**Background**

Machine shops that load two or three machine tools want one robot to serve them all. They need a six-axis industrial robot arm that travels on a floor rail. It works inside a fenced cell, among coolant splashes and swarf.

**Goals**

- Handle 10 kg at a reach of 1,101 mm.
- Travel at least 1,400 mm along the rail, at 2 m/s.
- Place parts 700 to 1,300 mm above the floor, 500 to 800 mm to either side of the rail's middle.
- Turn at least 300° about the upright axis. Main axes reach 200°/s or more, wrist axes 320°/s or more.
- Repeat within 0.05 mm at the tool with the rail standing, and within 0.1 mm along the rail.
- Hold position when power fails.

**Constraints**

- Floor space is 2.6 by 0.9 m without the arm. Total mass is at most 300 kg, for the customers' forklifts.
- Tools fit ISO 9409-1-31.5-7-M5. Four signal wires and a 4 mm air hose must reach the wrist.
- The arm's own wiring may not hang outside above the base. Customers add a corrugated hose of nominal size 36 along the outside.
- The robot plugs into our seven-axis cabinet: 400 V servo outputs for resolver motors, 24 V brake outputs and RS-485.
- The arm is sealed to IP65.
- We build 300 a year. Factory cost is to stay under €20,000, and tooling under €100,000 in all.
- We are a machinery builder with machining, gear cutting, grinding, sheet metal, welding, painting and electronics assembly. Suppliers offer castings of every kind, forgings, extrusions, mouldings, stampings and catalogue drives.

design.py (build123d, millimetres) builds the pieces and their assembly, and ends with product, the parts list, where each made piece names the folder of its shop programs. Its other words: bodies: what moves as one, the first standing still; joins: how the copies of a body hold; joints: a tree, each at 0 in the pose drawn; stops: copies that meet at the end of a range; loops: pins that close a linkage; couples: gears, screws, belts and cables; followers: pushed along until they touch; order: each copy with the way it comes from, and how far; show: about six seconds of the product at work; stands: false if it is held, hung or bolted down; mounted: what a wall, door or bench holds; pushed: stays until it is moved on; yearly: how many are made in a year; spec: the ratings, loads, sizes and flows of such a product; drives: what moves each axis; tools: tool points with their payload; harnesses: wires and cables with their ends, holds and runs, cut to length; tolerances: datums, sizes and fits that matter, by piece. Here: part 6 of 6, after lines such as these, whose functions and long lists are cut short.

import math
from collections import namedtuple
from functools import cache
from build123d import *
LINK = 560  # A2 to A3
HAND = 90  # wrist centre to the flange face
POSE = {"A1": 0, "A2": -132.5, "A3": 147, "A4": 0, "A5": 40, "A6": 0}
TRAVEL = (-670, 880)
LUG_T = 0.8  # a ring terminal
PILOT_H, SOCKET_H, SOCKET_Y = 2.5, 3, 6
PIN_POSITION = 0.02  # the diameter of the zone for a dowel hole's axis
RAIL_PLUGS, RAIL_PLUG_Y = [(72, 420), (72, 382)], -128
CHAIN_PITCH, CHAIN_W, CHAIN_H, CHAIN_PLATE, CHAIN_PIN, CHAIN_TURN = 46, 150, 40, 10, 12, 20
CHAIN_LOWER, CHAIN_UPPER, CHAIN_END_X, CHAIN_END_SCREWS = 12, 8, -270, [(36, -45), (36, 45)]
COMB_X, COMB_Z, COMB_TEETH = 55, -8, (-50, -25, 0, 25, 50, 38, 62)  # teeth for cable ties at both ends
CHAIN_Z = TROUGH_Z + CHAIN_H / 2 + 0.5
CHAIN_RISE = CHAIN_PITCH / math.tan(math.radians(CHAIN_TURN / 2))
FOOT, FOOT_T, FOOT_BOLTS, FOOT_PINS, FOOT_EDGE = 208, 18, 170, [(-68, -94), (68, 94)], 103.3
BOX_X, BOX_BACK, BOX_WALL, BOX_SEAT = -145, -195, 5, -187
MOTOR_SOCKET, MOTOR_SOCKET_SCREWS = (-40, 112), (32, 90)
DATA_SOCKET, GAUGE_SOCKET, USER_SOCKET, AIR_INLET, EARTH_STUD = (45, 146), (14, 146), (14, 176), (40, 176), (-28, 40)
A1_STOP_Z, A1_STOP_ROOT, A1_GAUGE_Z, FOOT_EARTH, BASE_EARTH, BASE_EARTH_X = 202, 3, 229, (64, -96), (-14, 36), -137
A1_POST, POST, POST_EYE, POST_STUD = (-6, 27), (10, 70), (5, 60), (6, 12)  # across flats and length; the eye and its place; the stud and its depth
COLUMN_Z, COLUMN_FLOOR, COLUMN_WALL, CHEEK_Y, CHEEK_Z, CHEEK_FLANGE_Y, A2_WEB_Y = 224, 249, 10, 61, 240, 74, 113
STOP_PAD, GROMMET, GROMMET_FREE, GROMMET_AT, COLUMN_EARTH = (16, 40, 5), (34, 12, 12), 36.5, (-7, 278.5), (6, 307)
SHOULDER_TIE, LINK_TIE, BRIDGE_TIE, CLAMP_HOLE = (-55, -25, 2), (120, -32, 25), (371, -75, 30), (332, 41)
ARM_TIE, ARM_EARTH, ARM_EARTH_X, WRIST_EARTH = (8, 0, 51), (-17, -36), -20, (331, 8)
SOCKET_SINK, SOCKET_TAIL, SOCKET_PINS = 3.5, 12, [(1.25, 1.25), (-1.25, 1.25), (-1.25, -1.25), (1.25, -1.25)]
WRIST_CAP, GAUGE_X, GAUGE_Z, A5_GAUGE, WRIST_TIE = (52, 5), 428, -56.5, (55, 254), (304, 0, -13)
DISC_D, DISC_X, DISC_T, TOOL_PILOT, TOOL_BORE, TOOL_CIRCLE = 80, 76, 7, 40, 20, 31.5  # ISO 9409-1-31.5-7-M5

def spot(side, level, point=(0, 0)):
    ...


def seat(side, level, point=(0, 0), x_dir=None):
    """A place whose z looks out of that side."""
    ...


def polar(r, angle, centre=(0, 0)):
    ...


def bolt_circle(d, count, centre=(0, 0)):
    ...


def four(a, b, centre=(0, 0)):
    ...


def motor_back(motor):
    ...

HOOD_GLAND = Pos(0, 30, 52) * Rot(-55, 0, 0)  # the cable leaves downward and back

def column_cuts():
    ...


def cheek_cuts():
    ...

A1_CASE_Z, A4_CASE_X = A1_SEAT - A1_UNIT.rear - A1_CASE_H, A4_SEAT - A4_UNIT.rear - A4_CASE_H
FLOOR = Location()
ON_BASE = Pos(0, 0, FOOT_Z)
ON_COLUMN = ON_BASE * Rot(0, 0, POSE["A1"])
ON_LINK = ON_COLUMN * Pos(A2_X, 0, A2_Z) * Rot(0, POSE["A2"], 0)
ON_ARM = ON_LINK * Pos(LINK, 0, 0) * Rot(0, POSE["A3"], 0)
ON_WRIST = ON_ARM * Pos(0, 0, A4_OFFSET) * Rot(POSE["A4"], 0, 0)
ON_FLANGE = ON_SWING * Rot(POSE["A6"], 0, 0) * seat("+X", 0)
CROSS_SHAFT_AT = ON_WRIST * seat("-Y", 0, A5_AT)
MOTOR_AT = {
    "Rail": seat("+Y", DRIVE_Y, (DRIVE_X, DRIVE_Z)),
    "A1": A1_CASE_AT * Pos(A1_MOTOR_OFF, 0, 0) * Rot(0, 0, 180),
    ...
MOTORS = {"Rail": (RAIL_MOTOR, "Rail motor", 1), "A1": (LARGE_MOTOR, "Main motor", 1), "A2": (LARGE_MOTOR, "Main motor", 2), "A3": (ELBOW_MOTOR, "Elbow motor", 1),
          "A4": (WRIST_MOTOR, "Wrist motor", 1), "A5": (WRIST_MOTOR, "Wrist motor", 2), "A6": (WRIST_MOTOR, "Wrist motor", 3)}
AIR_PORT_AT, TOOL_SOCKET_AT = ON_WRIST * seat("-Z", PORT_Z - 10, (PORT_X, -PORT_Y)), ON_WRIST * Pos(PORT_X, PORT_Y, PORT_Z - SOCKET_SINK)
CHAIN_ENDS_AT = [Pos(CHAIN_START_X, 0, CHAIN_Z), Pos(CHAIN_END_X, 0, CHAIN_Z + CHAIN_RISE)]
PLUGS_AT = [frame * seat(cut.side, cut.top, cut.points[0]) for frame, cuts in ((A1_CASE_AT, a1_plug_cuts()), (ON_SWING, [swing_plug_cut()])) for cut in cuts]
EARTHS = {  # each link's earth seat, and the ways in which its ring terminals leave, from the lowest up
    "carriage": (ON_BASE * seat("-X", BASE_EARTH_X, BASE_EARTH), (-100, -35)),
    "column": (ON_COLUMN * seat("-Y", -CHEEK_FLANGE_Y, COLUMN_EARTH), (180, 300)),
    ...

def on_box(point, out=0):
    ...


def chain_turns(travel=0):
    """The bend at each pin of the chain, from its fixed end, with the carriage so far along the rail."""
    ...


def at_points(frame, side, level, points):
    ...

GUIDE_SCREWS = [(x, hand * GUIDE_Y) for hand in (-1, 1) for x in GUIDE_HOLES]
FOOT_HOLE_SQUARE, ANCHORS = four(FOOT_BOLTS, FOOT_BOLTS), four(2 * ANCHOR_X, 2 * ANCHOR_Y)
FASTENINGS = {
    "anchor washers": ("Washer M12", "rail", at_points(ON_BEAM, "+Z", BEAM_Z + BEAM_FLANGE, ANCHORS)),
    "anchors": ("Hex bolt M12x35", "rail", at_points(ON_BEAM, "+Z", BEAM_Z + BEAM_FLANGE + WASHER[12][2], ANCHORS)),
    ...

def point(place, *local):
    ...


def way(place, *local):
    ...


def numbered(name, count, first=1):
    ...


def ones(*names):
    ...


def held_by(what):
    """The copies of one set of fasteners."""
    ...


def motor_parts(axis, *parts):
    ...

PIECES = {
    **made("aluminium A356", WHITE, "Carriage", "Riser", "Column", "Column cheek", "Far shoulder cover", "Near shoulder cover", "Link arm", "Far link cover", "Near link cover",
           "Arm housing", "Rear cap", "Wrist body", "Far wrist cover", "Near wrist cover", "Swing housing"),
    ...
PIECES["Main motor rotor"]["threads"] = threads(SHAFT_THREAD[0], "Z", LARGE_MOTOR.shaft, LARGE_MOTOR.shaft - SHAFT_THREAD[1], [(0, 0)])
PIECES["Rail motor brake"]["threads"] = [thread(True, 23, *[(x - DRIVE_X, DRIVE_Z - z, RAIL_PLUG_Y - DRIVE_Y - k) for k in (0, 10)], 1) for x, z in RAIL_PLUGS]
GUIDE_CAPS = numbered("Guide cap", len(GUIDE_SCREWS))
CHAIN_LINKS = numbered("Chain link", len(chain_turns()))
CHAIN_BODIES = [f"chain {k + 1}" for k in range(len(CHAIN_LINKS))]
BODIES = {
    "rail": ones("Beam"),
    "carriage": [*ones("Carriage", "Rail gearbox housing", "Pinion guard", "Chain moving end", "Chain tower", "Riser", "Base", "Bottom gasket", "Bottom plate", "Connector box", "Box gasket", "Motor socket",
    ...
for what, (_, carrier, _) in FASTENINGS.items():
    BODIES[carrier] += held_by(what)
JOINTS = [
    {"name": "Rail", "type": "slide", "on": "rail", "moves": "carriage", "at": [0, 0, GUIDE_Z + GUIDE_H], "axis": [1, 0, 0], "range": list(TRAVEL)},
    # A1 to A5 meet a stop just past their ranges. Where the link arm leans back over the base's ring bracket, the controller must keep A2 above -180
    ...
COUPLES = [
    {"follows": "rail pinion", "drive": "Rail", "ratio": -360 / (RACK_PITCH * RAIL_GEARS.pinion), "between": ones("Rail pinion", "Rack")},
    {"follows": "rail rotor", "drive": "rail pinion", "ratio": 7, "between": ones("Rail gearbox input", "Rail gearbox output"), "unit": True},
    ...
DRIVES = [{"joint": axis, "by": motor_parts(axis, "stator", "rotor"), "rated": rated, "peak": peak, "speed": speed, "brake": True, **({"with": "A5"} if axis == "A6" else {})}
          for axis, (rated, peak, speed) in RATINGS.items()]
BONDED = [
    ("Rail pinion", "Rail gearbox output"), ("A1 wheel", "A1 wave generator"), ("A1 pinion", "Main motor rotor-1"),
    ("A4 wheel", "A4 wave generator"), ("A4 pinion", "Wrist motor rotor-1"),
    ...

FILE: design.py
PRESSED = [
    # Seals, caps, spring pins and m6 dowels are sold with their oversize, and are drawn at their nominal sizes
    ("A1 seal", "Column"), ("A2 seal", "Column"), ("A3 seal", "Arm housing"), ("A4 seal", "Wrist body"), ("A5 seal", "Swing housing"), ("Saddle cap", "Column"), ("Wrist cap", "Wrist body"),
    ("A1 tube seal", "A1 gear case"), ("A4 tube seal", "A4 gear case"), *[(cap, f"Guide rail-{1 + (y > 0)}") for cap, (_, y) in zip(GUIDE_CAPS, GUIDE_SCREWS)],
    *[(pin, host) for what, host in (("end stop pins", "Beam"), ("riser pin", "Carriage"), ("foot pin", "Riser"), ("cheek pins", "Column"),
                                     ("A5 output pins", "Swing housing"), ("A6 output pin", "Tool flange")) for pin in held_by(what)],
    ("Diamond pin-1", "Carriage"), ("Diamond pin-2", "Riser"),  # each with its lands square to the line to its round dowel
    ("A2 bearing inner ring", "Link arm"), ("Fork bearing inner ring-1", "A3 trunnion"), ("A3 cable bush", "A3 trunnion"), ("A4 cable bush", "A4 gear case"), ("A2 cap", "A2 flexspline"),
    ("Grommet", "Column"), ("Cross shaft seal", "Bearing cartridge"), *[(race, "Cross shaft") for race in numbered("Shaft bearing inner ring", 2)],
    ("Rail gearbox input", "Rail motor rotor"),  # the gearbox's own clamping hub grips the keyed shaft
    ("Motor plug", "Motor socket"),  # the hood latches on its socket, and its two buttons free it
]

JOINS = [*[[*ones(a, b), "press"] for a, b in PRESSED], *[[f"Foot {plate}-{k}", f"Foot web-{k}", "weld"] for k in (1, 2) for plate in ("sole", "flange")],
         *[[*ones(a, b), "glue"] for a, b in BONDED]]


def pin_holes(cuts, note):
    """Dowel holes that are reamed in one set-up, to a close position."""
    cut = next(cut for cut in cuts if cut.note == note)
    return {"features": [{"at": list(spot(cut.side, (cut.top + cut.floor) / 2, p)), "d": cut.d, "size": "H7", "position": PIN_POSITION} for p in cut.points]}


TOLERANCES = {"Column": pin_holes(column_cuts(), "Cheek pins"), "Column cheek": pin_holes(cheek_cuts(), "Pins")}

UP, DOWN, FAR, NEAR, RIGHT, LEFT = [0, 0, 1], [0, 0, -1], [0, 1, 0], [0, -1, 0], [1, 0, 0], [-1, 0, 0]
AHEAD, BEHIND, BELOW, FROM_TOOL = way(ON_ARM, 1, 0, 0), way(ON_ARM, -1, 0, 0), way(ON_ARM, 0, 0, -1), way(ON_FLANGE)


def first(*names):
    return {"put": ones(*names)}


def put(side, travel, *names):
    return {"put": ones(*names), "from": side, "travel": travel}


def fit(*sets):
    """Steps that drive fasteners in along their own axes."""
    steps = []
    for what in sets:
        name, _, places = FASTENINGS[what]
        travel, sides = int(name.rpartition("x")[2]) + 1 if "x" in name.split()[-1] else 8, {}
        for copy, place in zip(held_by(what), places):
            sides.setdefault(tuple(way(place)), []).append(copy)
        steps += [put(list(side), travel, *names) for side, names in sides.items()]
    return steps


def led_in(name, *moves):
    """A step in several straight moves (way, length), from the copy's place outward."""
    return {"put": ones(name), "path": [[round(length * v, 3) for v in side] for side, length in moves]}


def at_corners(what, lift):
    return [led_in(copy, (UP, lift), ((x, y, 0), 1)) for copy, (x, y) in zip(held_by(what), FOOT_HOLE_SQUARE)]


def group(name, *steps):
    return {"group": name, "steps": list(steps)}


def whole_motor(axis):
    return motor_parts(axis, "stator", "rotor", "brake", "resolver")


def whole_unit(axis):
    return [f"{axis} {part}" for part in ("circular spline", "flexspline", "wave generator")]


def both_rings(name, number=1):
    return [f"{name} {part} ring-{number}" for part in ("outer", "inner")]


def belt_on(axis):  # the slack belt is hooked round the motor's pulley, slid on to the open driven one, and tightened by sliding the motor in its slots
    return {"put": [f"{axis} belt-1"], "in_place": "wound"}


def flat_gasket(name, side, travel, number):
    return [put(side, travel, name), put(side, travel, *numbered("Gasket limiter", 4, number))]


def wrist_drive(axis, number, side, back):
    return [group(f"{axis} drive", first(f"Wrist motor mount-{number}"), put(back, 40, *whole_motor(axis)), *fit(f"{axis} motor"), put(side, 25, f"Wrist pulley-{number}"), *fit(f"{axis} motor pulley")),
            put(side, 120, f"@{axis} drive"), belt_on(axis), *fit(f"{axis} mount")]


def geared_unit(axis, back):
    return group(f"{axis} unit", first(*whole_unit(axis)), put(back, 25, f"{axis} wheel"), put(back, 10, f"{axis} circlip"))


def geared_drive(axis, side, back, *fittings):
    return [group(f"{axis} motor", first(*whole_motor(axis)), put(side, 40, f"{axis} pinion"), *fit(f"{axis} pinion")),
            group(f"{axis} drive", first(f"{axis} gear case"), put(side, 40, f"{axis} tube seal"), *fittings, put(back, 50, f"@{axis} motor"), *fit(f"{axis} motor"))]


def closed(cover):
    return [put(side, 50, f"{hand} {cover} {part}") for hand, side in (("Far", FAR), ("Near", NEAR)) for part in ("gasket", "cover")]


ORDER = [
    first("Beam"),
    *[step for k in (1, 2) for step in (group(f"foot {k}", first(f"Foot sole-{k}"), put(UP, 20, f"Foot web-{k}"), put(UP, 20, f"Foot flange-{k}")), put(DOWN, 20, f"@foot {k}"))],
    *fit("anchor washers", "anchors"), put(NEAR, 25, "Eye bolt-1", "Eye bolt-2"), put(FAR, 25, "Eye bolt-3", "Eye bolt-4"),
    put(UP, 30, *numbered("Guide rail", 2)), *fit("guides"), put(UP, 10, *GUIDE_CAPS), put(UP, 30, "Rack"), *fit("rack"),
    put(LEFT, 900, "Guide block-1", "Guide block-4"), put(RIGHT, 1100, "Guide block-2", "Guide block-3"),
    put(UP, 60, "Chain fixed end"), *fit("fixed end"),
    put(UP, 60, "Carriage"), *fit("blocks"),
    group("rail drive", first("Rail gearbox housing", "Rail gearbox output", "Rail gearbox input"), put(DOWN, 30, "Rail pinion"), put(DOWN, 10, "Rail circlip"),
          put(NEAR, 60, *whole_motor("Rail")), *fit("Rail motor")),
    put(FAR, 450, "@rail drive"), put(FAR, 20, "Mesh bar"), *fit("mesh bar", "mesh", "gearbox", "mesh nuts"), put(FAR, 100, "Pinion guard"), *fit("guard"), put(UP, 30, "Long gauge cartridge-1"),
    put(FAR, 90, *numbered("Buffer striker", 2)), *fit("strikers"),
    *fit("end stop pins"), put(UP, 30, "End stop-1", "End stop-2"), *fit("end stops"), put(LEFT, 250, "Rail buffer-1"), put(RIGHT, 250, "Rail buffer-2"), *fit("buffer locks"),
    put(UP, 60, "Chain tower"), *fit("tower"), put(UP, 30, "Chain moving end"), *fit("moving end", "moving end nuts"),
    *[{"put": CHAIN_LINKS[k::2], "in_place": "opened"} for k in (0, 1)],
    *fit("riser pin"), put(UP, 21, "Diamond pin-1"), put(UP, 30, "Riser"), *at_corners("riser washers", 3), *at_corners("riser", 32), *fit("foot pin"), put(UP, 21, "Diamond pin-2"),
    geared_unit("A1", DOWN), *geared_drive("A1", UP, DOWN, put(LEFT, 10, "Screw plug-1"), put(NEAR, 10, "Screw plug-2"), *fit("post stud"), put(DOWN, 10, "Cable post")),
    group("base", first("Base"), put(UP, 80, "@A1 unit"), *fit("A1 unit"), led_in("@A1 drive", (DOWN, 30), (LEFT, 12), (DOWN, 170)), *fit("A1 case"),
          *flat_gasket("Bottom gasket", DOWN, 20, 1), put(DOWN, 20, "Bottom plate"), *fit("bottom")),
    put(UP, 30, "@base"), *at_corners("foot washers", 3), *at_corners("foot", 37),
    put(UP, 30, "A1 stop"), *fit("A1 stop"), put(FAR, 10, "A1 stop pad-1"), put(NEAR, 10, "A1 stop pad-2"), put(LEFT, 30, "Long gauge cartridge-2"),
    put(UP, 40, "Ring bracket"), *fit("bracket"), put(LEFT, 20, "Hose ring-1"), *fit("base ring", "base ring nut"),
    group("column", first("Column"), put(DOWN, 20, "A1 seal"), put(NEAR, 30, "A2 seal"), *fit("cheek pins"), put(UP, 20, "A2 stop pad-1", "A2 stop pad-2"), put(FAR, 50, "Long gauge cartridge-3")),
    put(UP, 110, "A1 cable tube"), put(UP, 15, "A1 O-ring"), put(UP, 40, "@column"), put(UP, 100, "Clamp ring"), *fit("A1 output"), put(UP, 50, "Saddle cap"),
    group("link arm", first("Link arm"), put(FAR, 40, *whole_unit("A2")), *fit("A2 unit"), put(NEAR, 160, *whole_motor("A2")), *fit("A2 motor"), put(FAR, 55, *held_by("A2 shaft")), put(FAR, 10, "A2 cap"),
          put(NEAR, 40, *both_rings("A2 bearing")), put(FAR, 40, "Gauge cartridge-2"), put(NEAR, 20, "Bridge spacer")),
    put(NEAR, 200, "@link arm"), *fit("A2 output"), put(NEAR, 60, "Column cheek"), *fit("cheek"),
    group("arm housing", first("Arm housing"), put(FAR, 20, "A3 seal"), put(NEAR, 10, *numbered("A3 stop pad", 2)), put(FAR, 15, "Gauge cartridge-3")),
    group("A3 unit", first(*whole_unit("A3")), put(FAR, 25, "Elbow driven pulley"), *fit("A3 driven pulley")),
    put(way(ON_ARM), 200, "@arm housing"), put(FAR, 80, "@A3 unit"), *fit("A3 unit", "A3 output"),
    group("trunnion", first("A3 trunnion"), put(FAR, 15, *both_rings("Fork bearing")), put(NEAR, 30, "A3 cable bush")), put(NEAR, 60, "@trunnion"), *fit("trunnion"), put(NEAR, 40, "A3 stop pin"),
    group("A3 drive", first("A3 motor plate"), put(NEAR, 40, *whole_motor("A3")), *fit("A3 motor"), put(FAR, 35, "Elbow pulley"), *fit("A3 motor pulley")),
    put(FAR, 160, "@A3 drive"), belt_on("A3"), *fit("A3 plate"),
    geared_unit("A4", BEHIND), put(AHEAD, 70, "@A4 unit"), *fit("A4 unit"),
    *geared_drive("A4", AHEAD, BEHIND, put(BEHIND, 10, "A4 cable bush")), led_in("@A4 drive", (BEHIND, 120), (BELOW, 8), (BEHIND, 140)), *fit("A4 case"),
    group("wrist body", first("Wrist body"), put(BEHIND, 20, "A4 seal"), put(BEHIND, 13, "Gauge cartridge-1"), put(FAR, 15, "Gauge cartridge-4"),
          led_in("Air port", (BELOW, 35), (NEAR, 70)), put(way(ON_WRIST), 20, "Tool socket")),
    put(AHEAD, 20, "A4 stop slider"), put(AHEAD, 90, "A4 cable tube"), put(AHEAD, 12, "A4 O-ring"), put(AHEAD, 40, "@wrist body"), *fit("A4 output"), put(AHEAD, 30, "Wrist cap"),
    group("swing housing", first("Swing housing"), put(FAR, 20, "A5 seal"), put(FAR, 25, *held_by("A5 output pins"))),
    group("A5 unit", first(*whole_unit("A5")), put(FAR, 20, "Wrist driven pulley-1"), *fit("A5 driven pulley")),
    put(AHEAD, 120, "@swing housing"), put(FAR, 50, "@A5 unit"), *fit("A5 unit", "A5 output"), put(NEAR, 30, "A5 stop pin"),
    # A sleeve presses each shaft bearing on by its inner ring, while the cross shaft's collar stands on a hollow anvil.
    group("shaft and bearing", first("Cross shaft"), put(FAR, 45, *both_rings("Shaft bearing", 2))),
    group("cartridge", first("Bearing cartridge"), put(FAR, 20, "Cross shaft seal")),
    group("cross shaft", first("@shaft and bearing"), put(FAR, 50, "@cartridge"), put(FAR, 25, *both_rings("Shaft bearing", 1)),
          put(way(CROSS_SHAFT_AT, 1, 0, 0), 10, *numbered("Parallel key", 2)), put(FAR, 20, "Mitre gear-1"), put(NEAR, 20, "Wrist driven pulley-2"), *fit("cross mitre", "A6 driven pulley"),
          put(NEAR, 40, *both_rings("Fork bearing", 2))),
    put(NEAR, 70, "@cross shaft"), *fit("cartridge"),
    group("A6 unit", first(*whole_unit("A6")), put(way(ON_FLANGE, 0, 0, -1), 20, "Mitre gear-2"), *fit("A6 mitre")),
    put(FROM_TOOL, 80, "@A6 unit"), *fit("A6 unit"), put(way(PLUGS_AT[2]), 40, "Screw plug-3"),
    put(FROM_TOOL, 25, "Nose ring"), *fit("nose ring"), put(FROM_TOOL, 20, "Tool flange"), put(FROM_TOOL, 25, *held_by("A6 output pin")), *fit("A6 output"),
    *wrist_drive("A5", 1, FAR, NEAR), *wrist_drive("A6", 2, NEAR, FAR), put(NEAR, 70, "Grommet"),
    group("connector box", first("Connector box"), put(LEFT, 20, "Motor socket", "Data socket", "Gauge socket", "User socket", "Air inlet"), put(RIGHT, 20, "Earth stud"),
          *fit("motor socket", "earth"), put(RIGHT, 10, *numbered("Board post", 4)), put(RIGHT, 50, "Resolver board"), *fit("board")),
    *fit(*(f"{link} earth" for link in EARTHS)), *flat_gasket("Box gasket", LEFT, 20, 5), put(LEFT, 50, "@connector box"), *fit("box"),
    *closed("shoulder"), *fit("shoulder covers"), *closed("link"), *fit("link covers, low", "link covers"),
    *flat_gasket("Cap gasket", BEHIND, 50, 9), put(BEHIND, 50, "Rear cap"), *fit("rear cap"),
    *closed("wrist"), *fit("wrist covers", "wrist covers, long"), put(way(ON_WRIST), 10, "Oval plate"), *fit("oval plate"),
    group("link ring", first("Ring strap"), put(NEAR, 10, "Hose ring-2"), *fit("link ring", "link ring nut")),
    put(NEAR, 40, "@link ring"), *fit("strap"), put(way(ON_ARM), 10, "Low hose ring"), *fit("arm ring"),
    put(LEFT, 30, "Motor plug", "Data plug", "User plug"), put(NEAR, 30, *numbered("Rail motor plug", 2)), *fit("earth lug"),
]


def show(*stations):
    steps, stride, was = [], 2 * CHAIN_PITCH, [0, *POSE.values()]
    for seconds, *goal in stations:
        count = max(1, abs(goal[0] - was[0]))
        for k in range(count):
            strides, *angles = (a + (b - a) * (k + 1) / count for a, b in zip(was, goal))
            share = (math.acos(1 - 2 * (k + 1) / count) - math.acos(1 - 2 * k / count)) / math.pi
            bends = {name: turn - drawn for name, turn, drawn in zip(CHAIN_BODIES, chain_turns(strides * stride), chain_turns()) if name not in (CHAIN_BODIES[3], CHAIN_BODIES[-4])}
            steps.append({"move": {"Rail": strides * stride, **{axis: angle - POSE[axis] for axis, angle in zip(POSE, angles)}, **bends}, "seconds": round(seconds * share, 2), "steady": count > 1})
        was = goal
    return steps


SHOW = show((1.2, -3, -70, -70, 85, 0, 75, 0), (0.6, -3, -70, -48, 88, 0, 50, 60), (0.6, -3, -70, -75, 80, 0, 85, 60),
            (1.6, 8, -20, -80, 70, 95, 45, -180), (0.8, 8, -85, -42, 72, 0, 60, -300), (1.4, 0, *POSE.values()))

# ---------------------------------------------------------------- Wiring
# The cabinet, which is left out, holds the seven servo amplifiers with their overload trips, the brake outputs, and the stop circuit that cuts the drives and drops the brakes.
# 400 V three-phase from the amplifiers: motor cable and motor socket to A1 and A2 (2.4 A, 7 A peak), A3 (1.5 A) and A4 to A6 (0.5 A); rail power cable to the rail motor (3.5 A).
# 24 V from the brake outputs, 0.3 to 0.8 A a brake: a pair beside each motor's phases.
# 24 V, 0.2 A by the data cable to the resolver board, which makes 15, 5 and 3.3 V, reads the resolvers of A1 to A6 at J2 to J7 and the zeroing gauge at J8, and answers over RS-485.
# Pin 7 of each resolver plug takes the screen: to the motor's case, and through the board's posts to the connector box.
# Earth: 4 mm2 from the cabinet to the foot; from the motor socket a wire to the connector box, one to the base, and one to each motor.
# An AWG16 bonding wire goes on from the base to a screw on each link in turn, 0.04 ohm to the wrist. Greased braid covers the bundle wherever it moves.
# The gauge has a push-pull socket, which no tool lead fits, and its supply has a diode and a resettable fuse.

POWER = [("U", "black"), ("V", "brown"), ("W", "grey"), ("PE", "green-yellow"), ("BRAKE+", "red"), ("BRAKE-", "blue")]
PHASES = {"A1": (22, 2.4), "A2": (22, 2.4), "A3": (22, 1.5), "A4": (24, 0.5), "A5": (24, 0.5), "A6": (24, 0.5)}  # AWG, amps
BONDING = "AWG16 green-yellow PTFE flex 600 V"
PAIRS = ["white", "brown", "green", "yellow", "grey", "pink"]
DATA = [("+24V", "red"), ("GND", "black"), ("BUS_A", "white"), ("BUS_B", "green")]
X, Y, Z = (1, 0, 0), (0, 1, 0), (0, 0, 1)


def tie(copy, frame, at, along):
    return {**({"tie": copy} if copy else {}), "at": point(frame, *at), "along": way(frame, *along)}


def led(frame, *points):
    return [point(frame, *p) for p in points]


def motor_end(axis, hand):
    motor, place = MOTORS[axis][0], MOTOR_AT[axis]
    return {"on": motor_parts(axis, "resolver")[0], "by": "Micro-Fit 2x3" if hand > 0 else "JST GH 7", "out": way(place, *X), "row": way(place, *Z), "keyed": "by the length of its branch",
            "at": point(place, motor.cap_d / 2 + SOCKET_H, hand * SOCKET_Y, motor_back(motor) + motor.cap / 2)}


def contacts(copy, by, place, z, pins=()):
    """Wire ends on the back of a socket."""
    return {"on": copy, "by": by, "at": point(place, 0, 0, z), "out": way(place, 0, 0, math.copysign(1, z)), **({"pins": {str(k): point(place, *p, z) for k, p in enumerate(pins, 1)}} if pins else {})}


INLINE = {  # plug pairs where a finger reaches them, behind the rear cap and in the wrist's hand hole: housing, body, place, lead
    "A4 power": ("Micro-Fit 2x3", "arm housing", ON_ARM * seat("+X", -12, (13, -33)), "A4 motor lead"),
    "A4 resolver": ("JST PH 7", "arm housing", ON_ARM * seat("+X", -14, (-6, -34)), "A4 motor lead"),
    "tool": ("JST SM 4", "wrist body", ON_WRIST * seat("-X", 282, (19, -31), Z), "Tool lead"),
}


def inline(name, on_lead=False):
    """One half of a plug pair: the arm harness's, or the short lead's."""
    by, carrier, place, lead = INLINE[name]
    return {"by": by, "body": carrier, "at": point(place), "out": way(place, 0, 0, 1 if on_lead else -1), "row": way(place, *X), "mates": f"{'Arm' if on_lead else lead}.{name}"}


def straight_cores(nets, colours, amps):
    return [[net, str(k), str(k), colour, amps] for k, (net, colour) in enumerate(zip(nets, colours), 1)]


def resolver_nets(number):
    """Three pairs, and the screen's drain wire."""
    return ["EXC_P", "EXC_N", *(f"{pair}{number}_{leg}" for pair in ("SIN", "COS") for leg in "PN"), "SCREEN"]


def power_net(axis, core):
    return core if core == "PE" else f"{axis}_{core}"


def power_wires(axis, start, end, before=0):
    gauge, amps = PHASES[axis]
    return [[power_net(axis, core), f"{start}.{before + k}", f"{end}.{k}", f"AWG{gauge if k < 5 else 26} {colour} PTFE flex 600 V", amps if k < 4 else 0.5 * (k > 4)] for k, (core, colour) in enumerate(POWER, 1)]


def resolver_cable(axis, start, end):
    return {"kind": "7x0.08 screened robot cable, three twisted pairs and drain wire, PTFE", "d": 2.6, "from": start, "to": end, "cores": straight_cores(resolver_nets(axis[1]), [*PAIRS, "black"], 0.03)}


def tool_cable(start, end):
    return {"kind": "4x0.14 robot cable", "d": 3.2, "from": start, "to": end, "cores": TOOL_CORES}


TOOL_CORES = straight_cores([f"TOOL{k}" for k in range(1, 5)], ["brown", "white", "blue", "black"], 1)


def earth_lugs():
    """The ring terminals of the bonding wire, which comes in and goes on at each link's earth screw."""
    return {f"{link} earth {name}": {"on": held_by(f"{link} earth")[0], "by": "ring M4", "at": point(place, 0, 0, k * LUG_T), "out": way(place, *polar(1, angle), 0), "row": way(place)}
            for link, (place, angles) in EARTHS.items() for k, (name, angle) in enumerate(zip(("in", "on"), angles))}


def sleeved(*via):
    return {"via": list(via), "cover": "braid"}


def to_motor(start, axis, lengths, *points):
    return [[start, length, *points, f"{axis} {plug}"] for plug, length in zip(("power", "resolver"), lengths)]


ARM_HARNESS = {
    "name": "Arm", "after": "A6 belt-1",
    "ends": {
        "motor socket": contacts("Motor socket-1", "spring", on_box(MOTOR_SOCKET), -14, [(4.5 * (k % 6 - 2.5), 8 * (k // 6 - 3)) for k in range(38)]),
        "earth": {"on": "Earth stud-1", "by": "ring M4", "at": point(on_box(EARTH_STUD, -BOX_WALL)), "out": UP, "row": RIGHT},
        **earth_lugs(),
        "air inlet": contacts("Air inlet-1", "fitting", on_box(AIR_INLET), -9),
        "air port": contacts("Air port-1", "fitting", AIR_PORT_AT, 12),
        "user socket": contacts("User socket-1", "solder", on_box(USER_SOCKET), -9, four(3.5, 3.5)),
        **{f"{axis} input": {"board": "Resolver board-1", "ref": f"J{k}", "keyed": "by a numbered sleeve"} for k, axis in enumerate(PHASES, 2)},
        **{f"{axis} {plug}": motor_end(axis, hand) for axis in PHASES for plug, hand in (("power", 1), ("resolver", -1)) if axis != "A4"},
        **{name: inline(name) for name in INLINE},
    },
    "holds": {
        "neck": tie(None, ON_BASE, (-85, 5, 62), X),
        "base": tie("Cable post-1", ON_BASE, (A1_POST[0], A1_POST[1] - 13.5, A1_CASE_Z - POST_EYE[1]), Z),
        "column": {"by": "Grommet-1", **tie(None, ON_COLUMN, spot("Y", GROMMET[2] / 2 - CHEEK_Y, GROMMET_AT), Y)},
        "shoulder": {**tie("Link arm-1", ON_LINK * Pos(6.8, 0, 0), SHOULDER_TIE, Y), "after": "A2 circular spline-1"},  # tied first, on the bench; both tails are threaded later
        "link": {**tie("Link arm-1", ON_LINK * Pos(0, 6, 0), LINK_TIE, X), "after": "A2 circular spline-1"},  # likewise, through the empty barrel
        "elbow motor": tie(None, ON_LINK, (260, -22, 20), X),
        "bridge": tie("Link arm-1", ON_LINK * Pos(0, 5.8, 0), BRIDGE_TIE, X),
        "forearm": tie("Arm housing-1", ON_ARM * Pos(0, 0, -5.8), ARM_TIE, X),
        "wrist": tie("Wrist body-1", ON_WRIST * Pos(0, 0, 5.3), WRIST_TIE, X),
    },
    "runs": [
        ["motor socket", 125, "neck"], ["motor socket", 75, "earth"], ["air inlet", 170, "neck"], ["user socket", 165, "neck"],
        *[[f"{axis} input", length, "neck"] for axis, length in zip(PHASES, (100, 90, 90, 115, 110, 105))],
        *to_motor("neck", "A1", (110, 115)),
        ["neck", 105, *led(ON_BASE, (-35, 8, 48)), "base"],
        sleeved("base", 315, *led(ON_BASE, (-2, 0, 145), (0, 0, 245), (-2, -15, 274)), "column"),
        sleeved("column", 240, *led(ON_COLUMN, (-12, -86, 295), (-30, -95, 350), (-2, -100, 402), (45, -97, 398)), *led(ON_LINK, (-46, -65, 2)), "shoulder"),
        ["motor socket", 110, "carriage earth in"], ["neck", 75, "carriage earth on"],
        ["column", 85, *led(ON_COLUMN, (-22, -80, 290), (-30, -80, 305)), "column earth in"], ["column", 60, "column earth on"],
        ["bridge", 85, "link arm earth in"], ["bridge", 95, "link arm earth on"],
        ["forearm", 95, "arm housing earth in"], ["forearm", 100, "arm housing earth on"], ["wrist", 55, "wrist body earth in"],
        {"via": ["shoulder", 260, *led(ON_LINK, (-59, 8, 27), (-35, 10, 53), (35, 0, 55)), "link"], "cover": "ties"},
        ["link", 145, "elbow motor", 130, "bridge"],
        sleeved("bridge", 345, *led(ON_LINK, (420, -82, 25), (520, -104, 5), (555, -88, 0), (LINK, -60, 0)), *led(ON_ARM, (-12, -28, 6), (-28, -6, 28)), "forearm"),
        sleeved("forearm", 372, *led(ON_WRIST, (45, -14, 20), (80, 0, 36), (115, 14, 18), (150, 0, 0), (235, 0, 0), (270, -8, 14)), "wrist"),
        *to_motor("link", "A2", (130, 200), *led(ON_LINK, (68, -32, 8), (50, -52, 0))),
        *to_motor("elbow motor", "A3", (90, 95)),
        *to_motor("forearm", "A4", (140, 180), *led(ON_ARM, (-50, 6, 0))),
        *to_motor("wrist", "A5", (135, 145), *led(ON_WRIST, (342, 0, -30), (385, -5, -36))),
        *to_motor("wrist", "A6", (110, 110), *led(ON_WRIST, (325, 12, 6), (302, 24, 6))),
        ["wrist", 145, *led(ON_WRIST, (326, -10, -22), (305, -16, -35), (286, -15, -15)), "air port"], ["wrist", 60, "tool"],
    ],
    "wires": [["PE", "motor socket.37", "earth.1", BONDING], ["PE", "motor socket.38", "carriage earth in.1", BONDING],
              *[["PE", f"{a} earth on.1", f"{b} earth in.1", BONDING] for a, b in zip(EARTHS, list(EARTHS)[1:])],
              *[wire for n, axis in enumerate(PHASES) for wire in power_wires(axis, "motor socket", f"{axis} power", 6 * n)]],
    "cables": [*[resolver_cable(axis, f"{axis} input", f"{axis} resolver") for axis in PHASES], tool_cable("user socket", "tool"),
               {"kind": "PU hose 4x2.5", "d": 4, "from": "air inlet", "to": "air port"}],
}

A4_LEAD = {  # plugged to the motor on the bench, and pushed in with the drive
    "name": "A4 motor lead", "after": held_by("A4 motor")[0],
    "ends": {"motor power": motor_end("A4", 1), "motor resolver": motor_end("A4", -1), "A4 power": inline("A4 power", True), "A4 resolver": inline("A4 resolver", True)},
    "runs": [["motor power", 110, "A4 power"], ["motor resolver", 116, "A4 resolver"]],
    "wires": power_wires("A4", "A4 power", "motor power"), "cables": [resolver_cable("A4", "A4 resolver", "motor resolver")],
}
TOOL_LEAD = {  # soldered on the bench, and threaded in ahead of the socket
    "name": "Tool lead", "after": "Tool socket-1",
    "ends": {"socket": contacts("Tool socket-1", "solder", TOOL_SOCKET_AT, -SOCKET_TAIL, SOCKET_PINS), "tool": {**inline("tool", True), "fitted_in_place": True}},
    "runs": [{"via": ["socket", 90, "tool"], "cover": "twisted"}],
    "wires": [[net, f"socket.{a}", f"tool.{b}", f"AWG26 {colour}", amps] for net, a, b, colour, amps in TOOL_CORES],
}


def board_lead(name, socket, at, reference, cores, length):
    return {"name": name, "after": "Resolver board-1", "runs": [{"via": ["socket", length, "board"], "cover": "twisted"}],
            "ends": {"socket": contacts(socket, "solder", on_box(at), -9, bolt_circle(5, len(cores))), "board": {"board": "Resolver board-1", "ref": reference}},
            "wires": [[net, f"socket.{k}", f"board.{k}", f"AWG24 {colour}", 0.2] for k, (net, colour) in enumerate(cores, 1)]}


CHAIN_CABLE = round((CHAIN_LOWER + CHAIN_UPPER - 1) * CHAIN_PITCH + 2 * COMB_X + math.pi * CHAIN_RISE / 2)


def plugged(socket, plug, by, place):
    return {"on": socket, "drawn": plug, "by": by, "at": point(place), "out": way(place), "keyed": "by its insert"}


def trailing(name, plug, tooth, cable, lead, *points):
    """A cable from a plug on the carriage through the drag chain; from the chain's fixed end it goes on to the cabinet, and the air hose to the shop's supply."""
    comb = (COMB_X, COMB_TEETH[tooth], COMB_Z + cable["d"] / 2 + 0.2)
    fixed, moving = CHAIN_ENDS_AT
    return {"name": name, "ends": {"plug": plug, "cabinet": {"by": "open", "at": point(fixed * Pos(60, 0, 0), *comb), "out": LEFT}},
            "holds": {"moving end": tie("Chain moving end-1", moving, comb, LEFT), "fixed end": tie("Chain fixed end-1", fixed, comb, LEFT)},
            "runs": [["plug", lead, *map(list, points), "moving end"], {"via": ["moving end", CHAIN_CABLE, "fixed end"], "chain": True}, ["fixed end", 60, "cabinet"]],
            "cables": [{"from": "plug", "to": "cabinet", **cable}]}


RAIL_PLUGS_AT = at_points(FLOOR, "-Y", RAIL_PLUG_Y - 66, RAIL_PLUGS)
HARNESSES = [
    ARM_HARNESS, A4_LEAD, TOOL_LEAD,
    board_lead("Data lead", "Data socket-1", DATA_SOCKET, "J1", DATA, 45),
    board_lead("Gauge lead", "Gauge socket-1", GAUGE_SOCKET, "J8", [("GAUGE_SUPPLY", "red"), ("GAUGE_IN", "white"), ("GND", "black")], 42),
    trailing("Motor cable", plugged("Motor socket-1", "Motor plug-1", "heavy-duty", on_box(MOTOR_SOCKET) * HOOD_GLAND * Pos(0, 0, 26)), 3,
             {"kind": "38x0.34 screened chain cable, 600 V", "d": 15, "amps": 2.4}, 590, (-265, -45, 675), (-205, -55, 645), (-135, -20, 600)),
    trailing("Data cable", plugged("Data socket-1", "Data plug-1", "M17", on_box(DATA_SOCKET, 59)), 4,
             {"kind": "4x0.25 screened chain cable, two twisted pairs", "d": 7, "cores": straight_cores(*zip(*DATA), 0.2)}, 530, (-335, 45, 770), (-300, 50, 675), (-200, 70, 645), (-135, 70, 595)),
    trailing("User cable", plugged("User socket-1", "User plug-1", "M12", on_box(USER_SOCKET, 53)), 5,
             {"kind": "4x0.34 chain cable", "d": 5, "cores": TOOL_CORES}, 560, (-335, 14, 790), (-300, 22, 675), (-200, 42, 645), (-135, 48, 595)),
    trailing("Air hose", contacts("Air inlet-1", "fitting", on_box(AIR_INLET), 14), 6,
             {"kind": "PU hose 4x2.5", "d": 4}, 580, (-325, 85, 775), (-295, 92, 675), (-200, 95, 640), (-135, 90, 592)),
    trailing("Earth lead", {"on": held_by("earth lug")[0], "by": "ring M5", "at": point(ON_BASE, *FOOT_EARTH, FOOT_T), "out": way(Rot(0, 0, 220), *X), "row": UP}, 2,
             {"kind": "1x4 green-yellow chain cable", "d": 5.5, "cores": straight_cores(["PE"], ["green-yellow"], 0)},
             410, (0, -126, 688), (-70, -124, 680), (-125, -100, 655), (-135, -40, 595)),
    trailing("Rail power cable", plugged("Rail motor brake-1", "Rail motor plug-2", "M23", RAIL_PLUGS_AT[1]), 0,
             {"kind": "6x1.0 screened chain cable", "d": 10, "cores": straight_cores([power_net("RAIL", core) for core, _ in POWER], [colour for _, colour in POWER], 3.5)},
             540, (20, -262, 372), (-80, -245, 385), (-128, -180, 470), (-135, -100, 532)),
    trailing("Rail resolver cable", plugged("Rail motor brake-1", "Rail motor plug-1", "M23", RAIL_PLUGS_AT[0]), 1,
             {"kind": "6x0.25 screened chain cable, three twisted pairs", "d": 8, "cores": straight_cores([f"RAIL_{net}" for net in ("R1", "R2", "S1", "S3", "S2", "S4")], PAIRS, 0.05)},
             545, (25, -255, 398), (-70, -240, 400), (-112, -175, 480), (-122, -90, 540)),
]
product = {
    "name": "Six-axis industrial robot arm, 10 kg at 1101 mm, on a floor rail",
    "yearly": 300,
    "pieces": PIECES,
    "bodies": BODIES,
    "joins": JOINS,
    "joints": JOINTS,
    # A buffer of 510 J takes 105 kg at 2 m/s (210 J), the rotor and gearbox (113 J) and the drive's 2400 N over its stroke (94 J), at 11 kN; its rod buckles at 25.
    # At the solid stop the blocks and the pinion still lie on guides and rack.
    "stops": [{"joint": "Rail", "at": end, "between": [f"Buffer striker-{k}", f"Rail buffer-{k}"]} for k, end in enumerate(TRAVEL, 1)],
    "loops": [{"between": [CHAIN_BODIES[-1], "carriage"], "at": [CHAIN_END_X, 0, CHAIN_Z + CHAIN_RISE], "axis": FAR}],
    "couples": COUPLES,
    "followers": [{"joint": "A4 stop", "between": ones("A4 stop slider", "Wrist body"), "pushed": True}],
    "drives": DRIVES,
    "tools": [{"on": "Tool flange-1", "at": point(ON_FLANGE, 0, 0, HAND), "payload_kg": 10}],
    "tolerances": TOLERANCES,
    "harnesses": HARNESSES,
    "order": ORDER,
    "show": SHOW,
    "stands": False,
    "mounted": numbered("Foot sole", 2),
    "spec": {"grams": 255000,
             "loads": [{"on": "Tool flange-1", "newtons": 98, "way": DOWN, "at": point(ON_FLANGE, 0, 0, HAND)}], "mates": [["Tool flange-1", f"PCD {TOOL_CIRCLE}"]]},
}
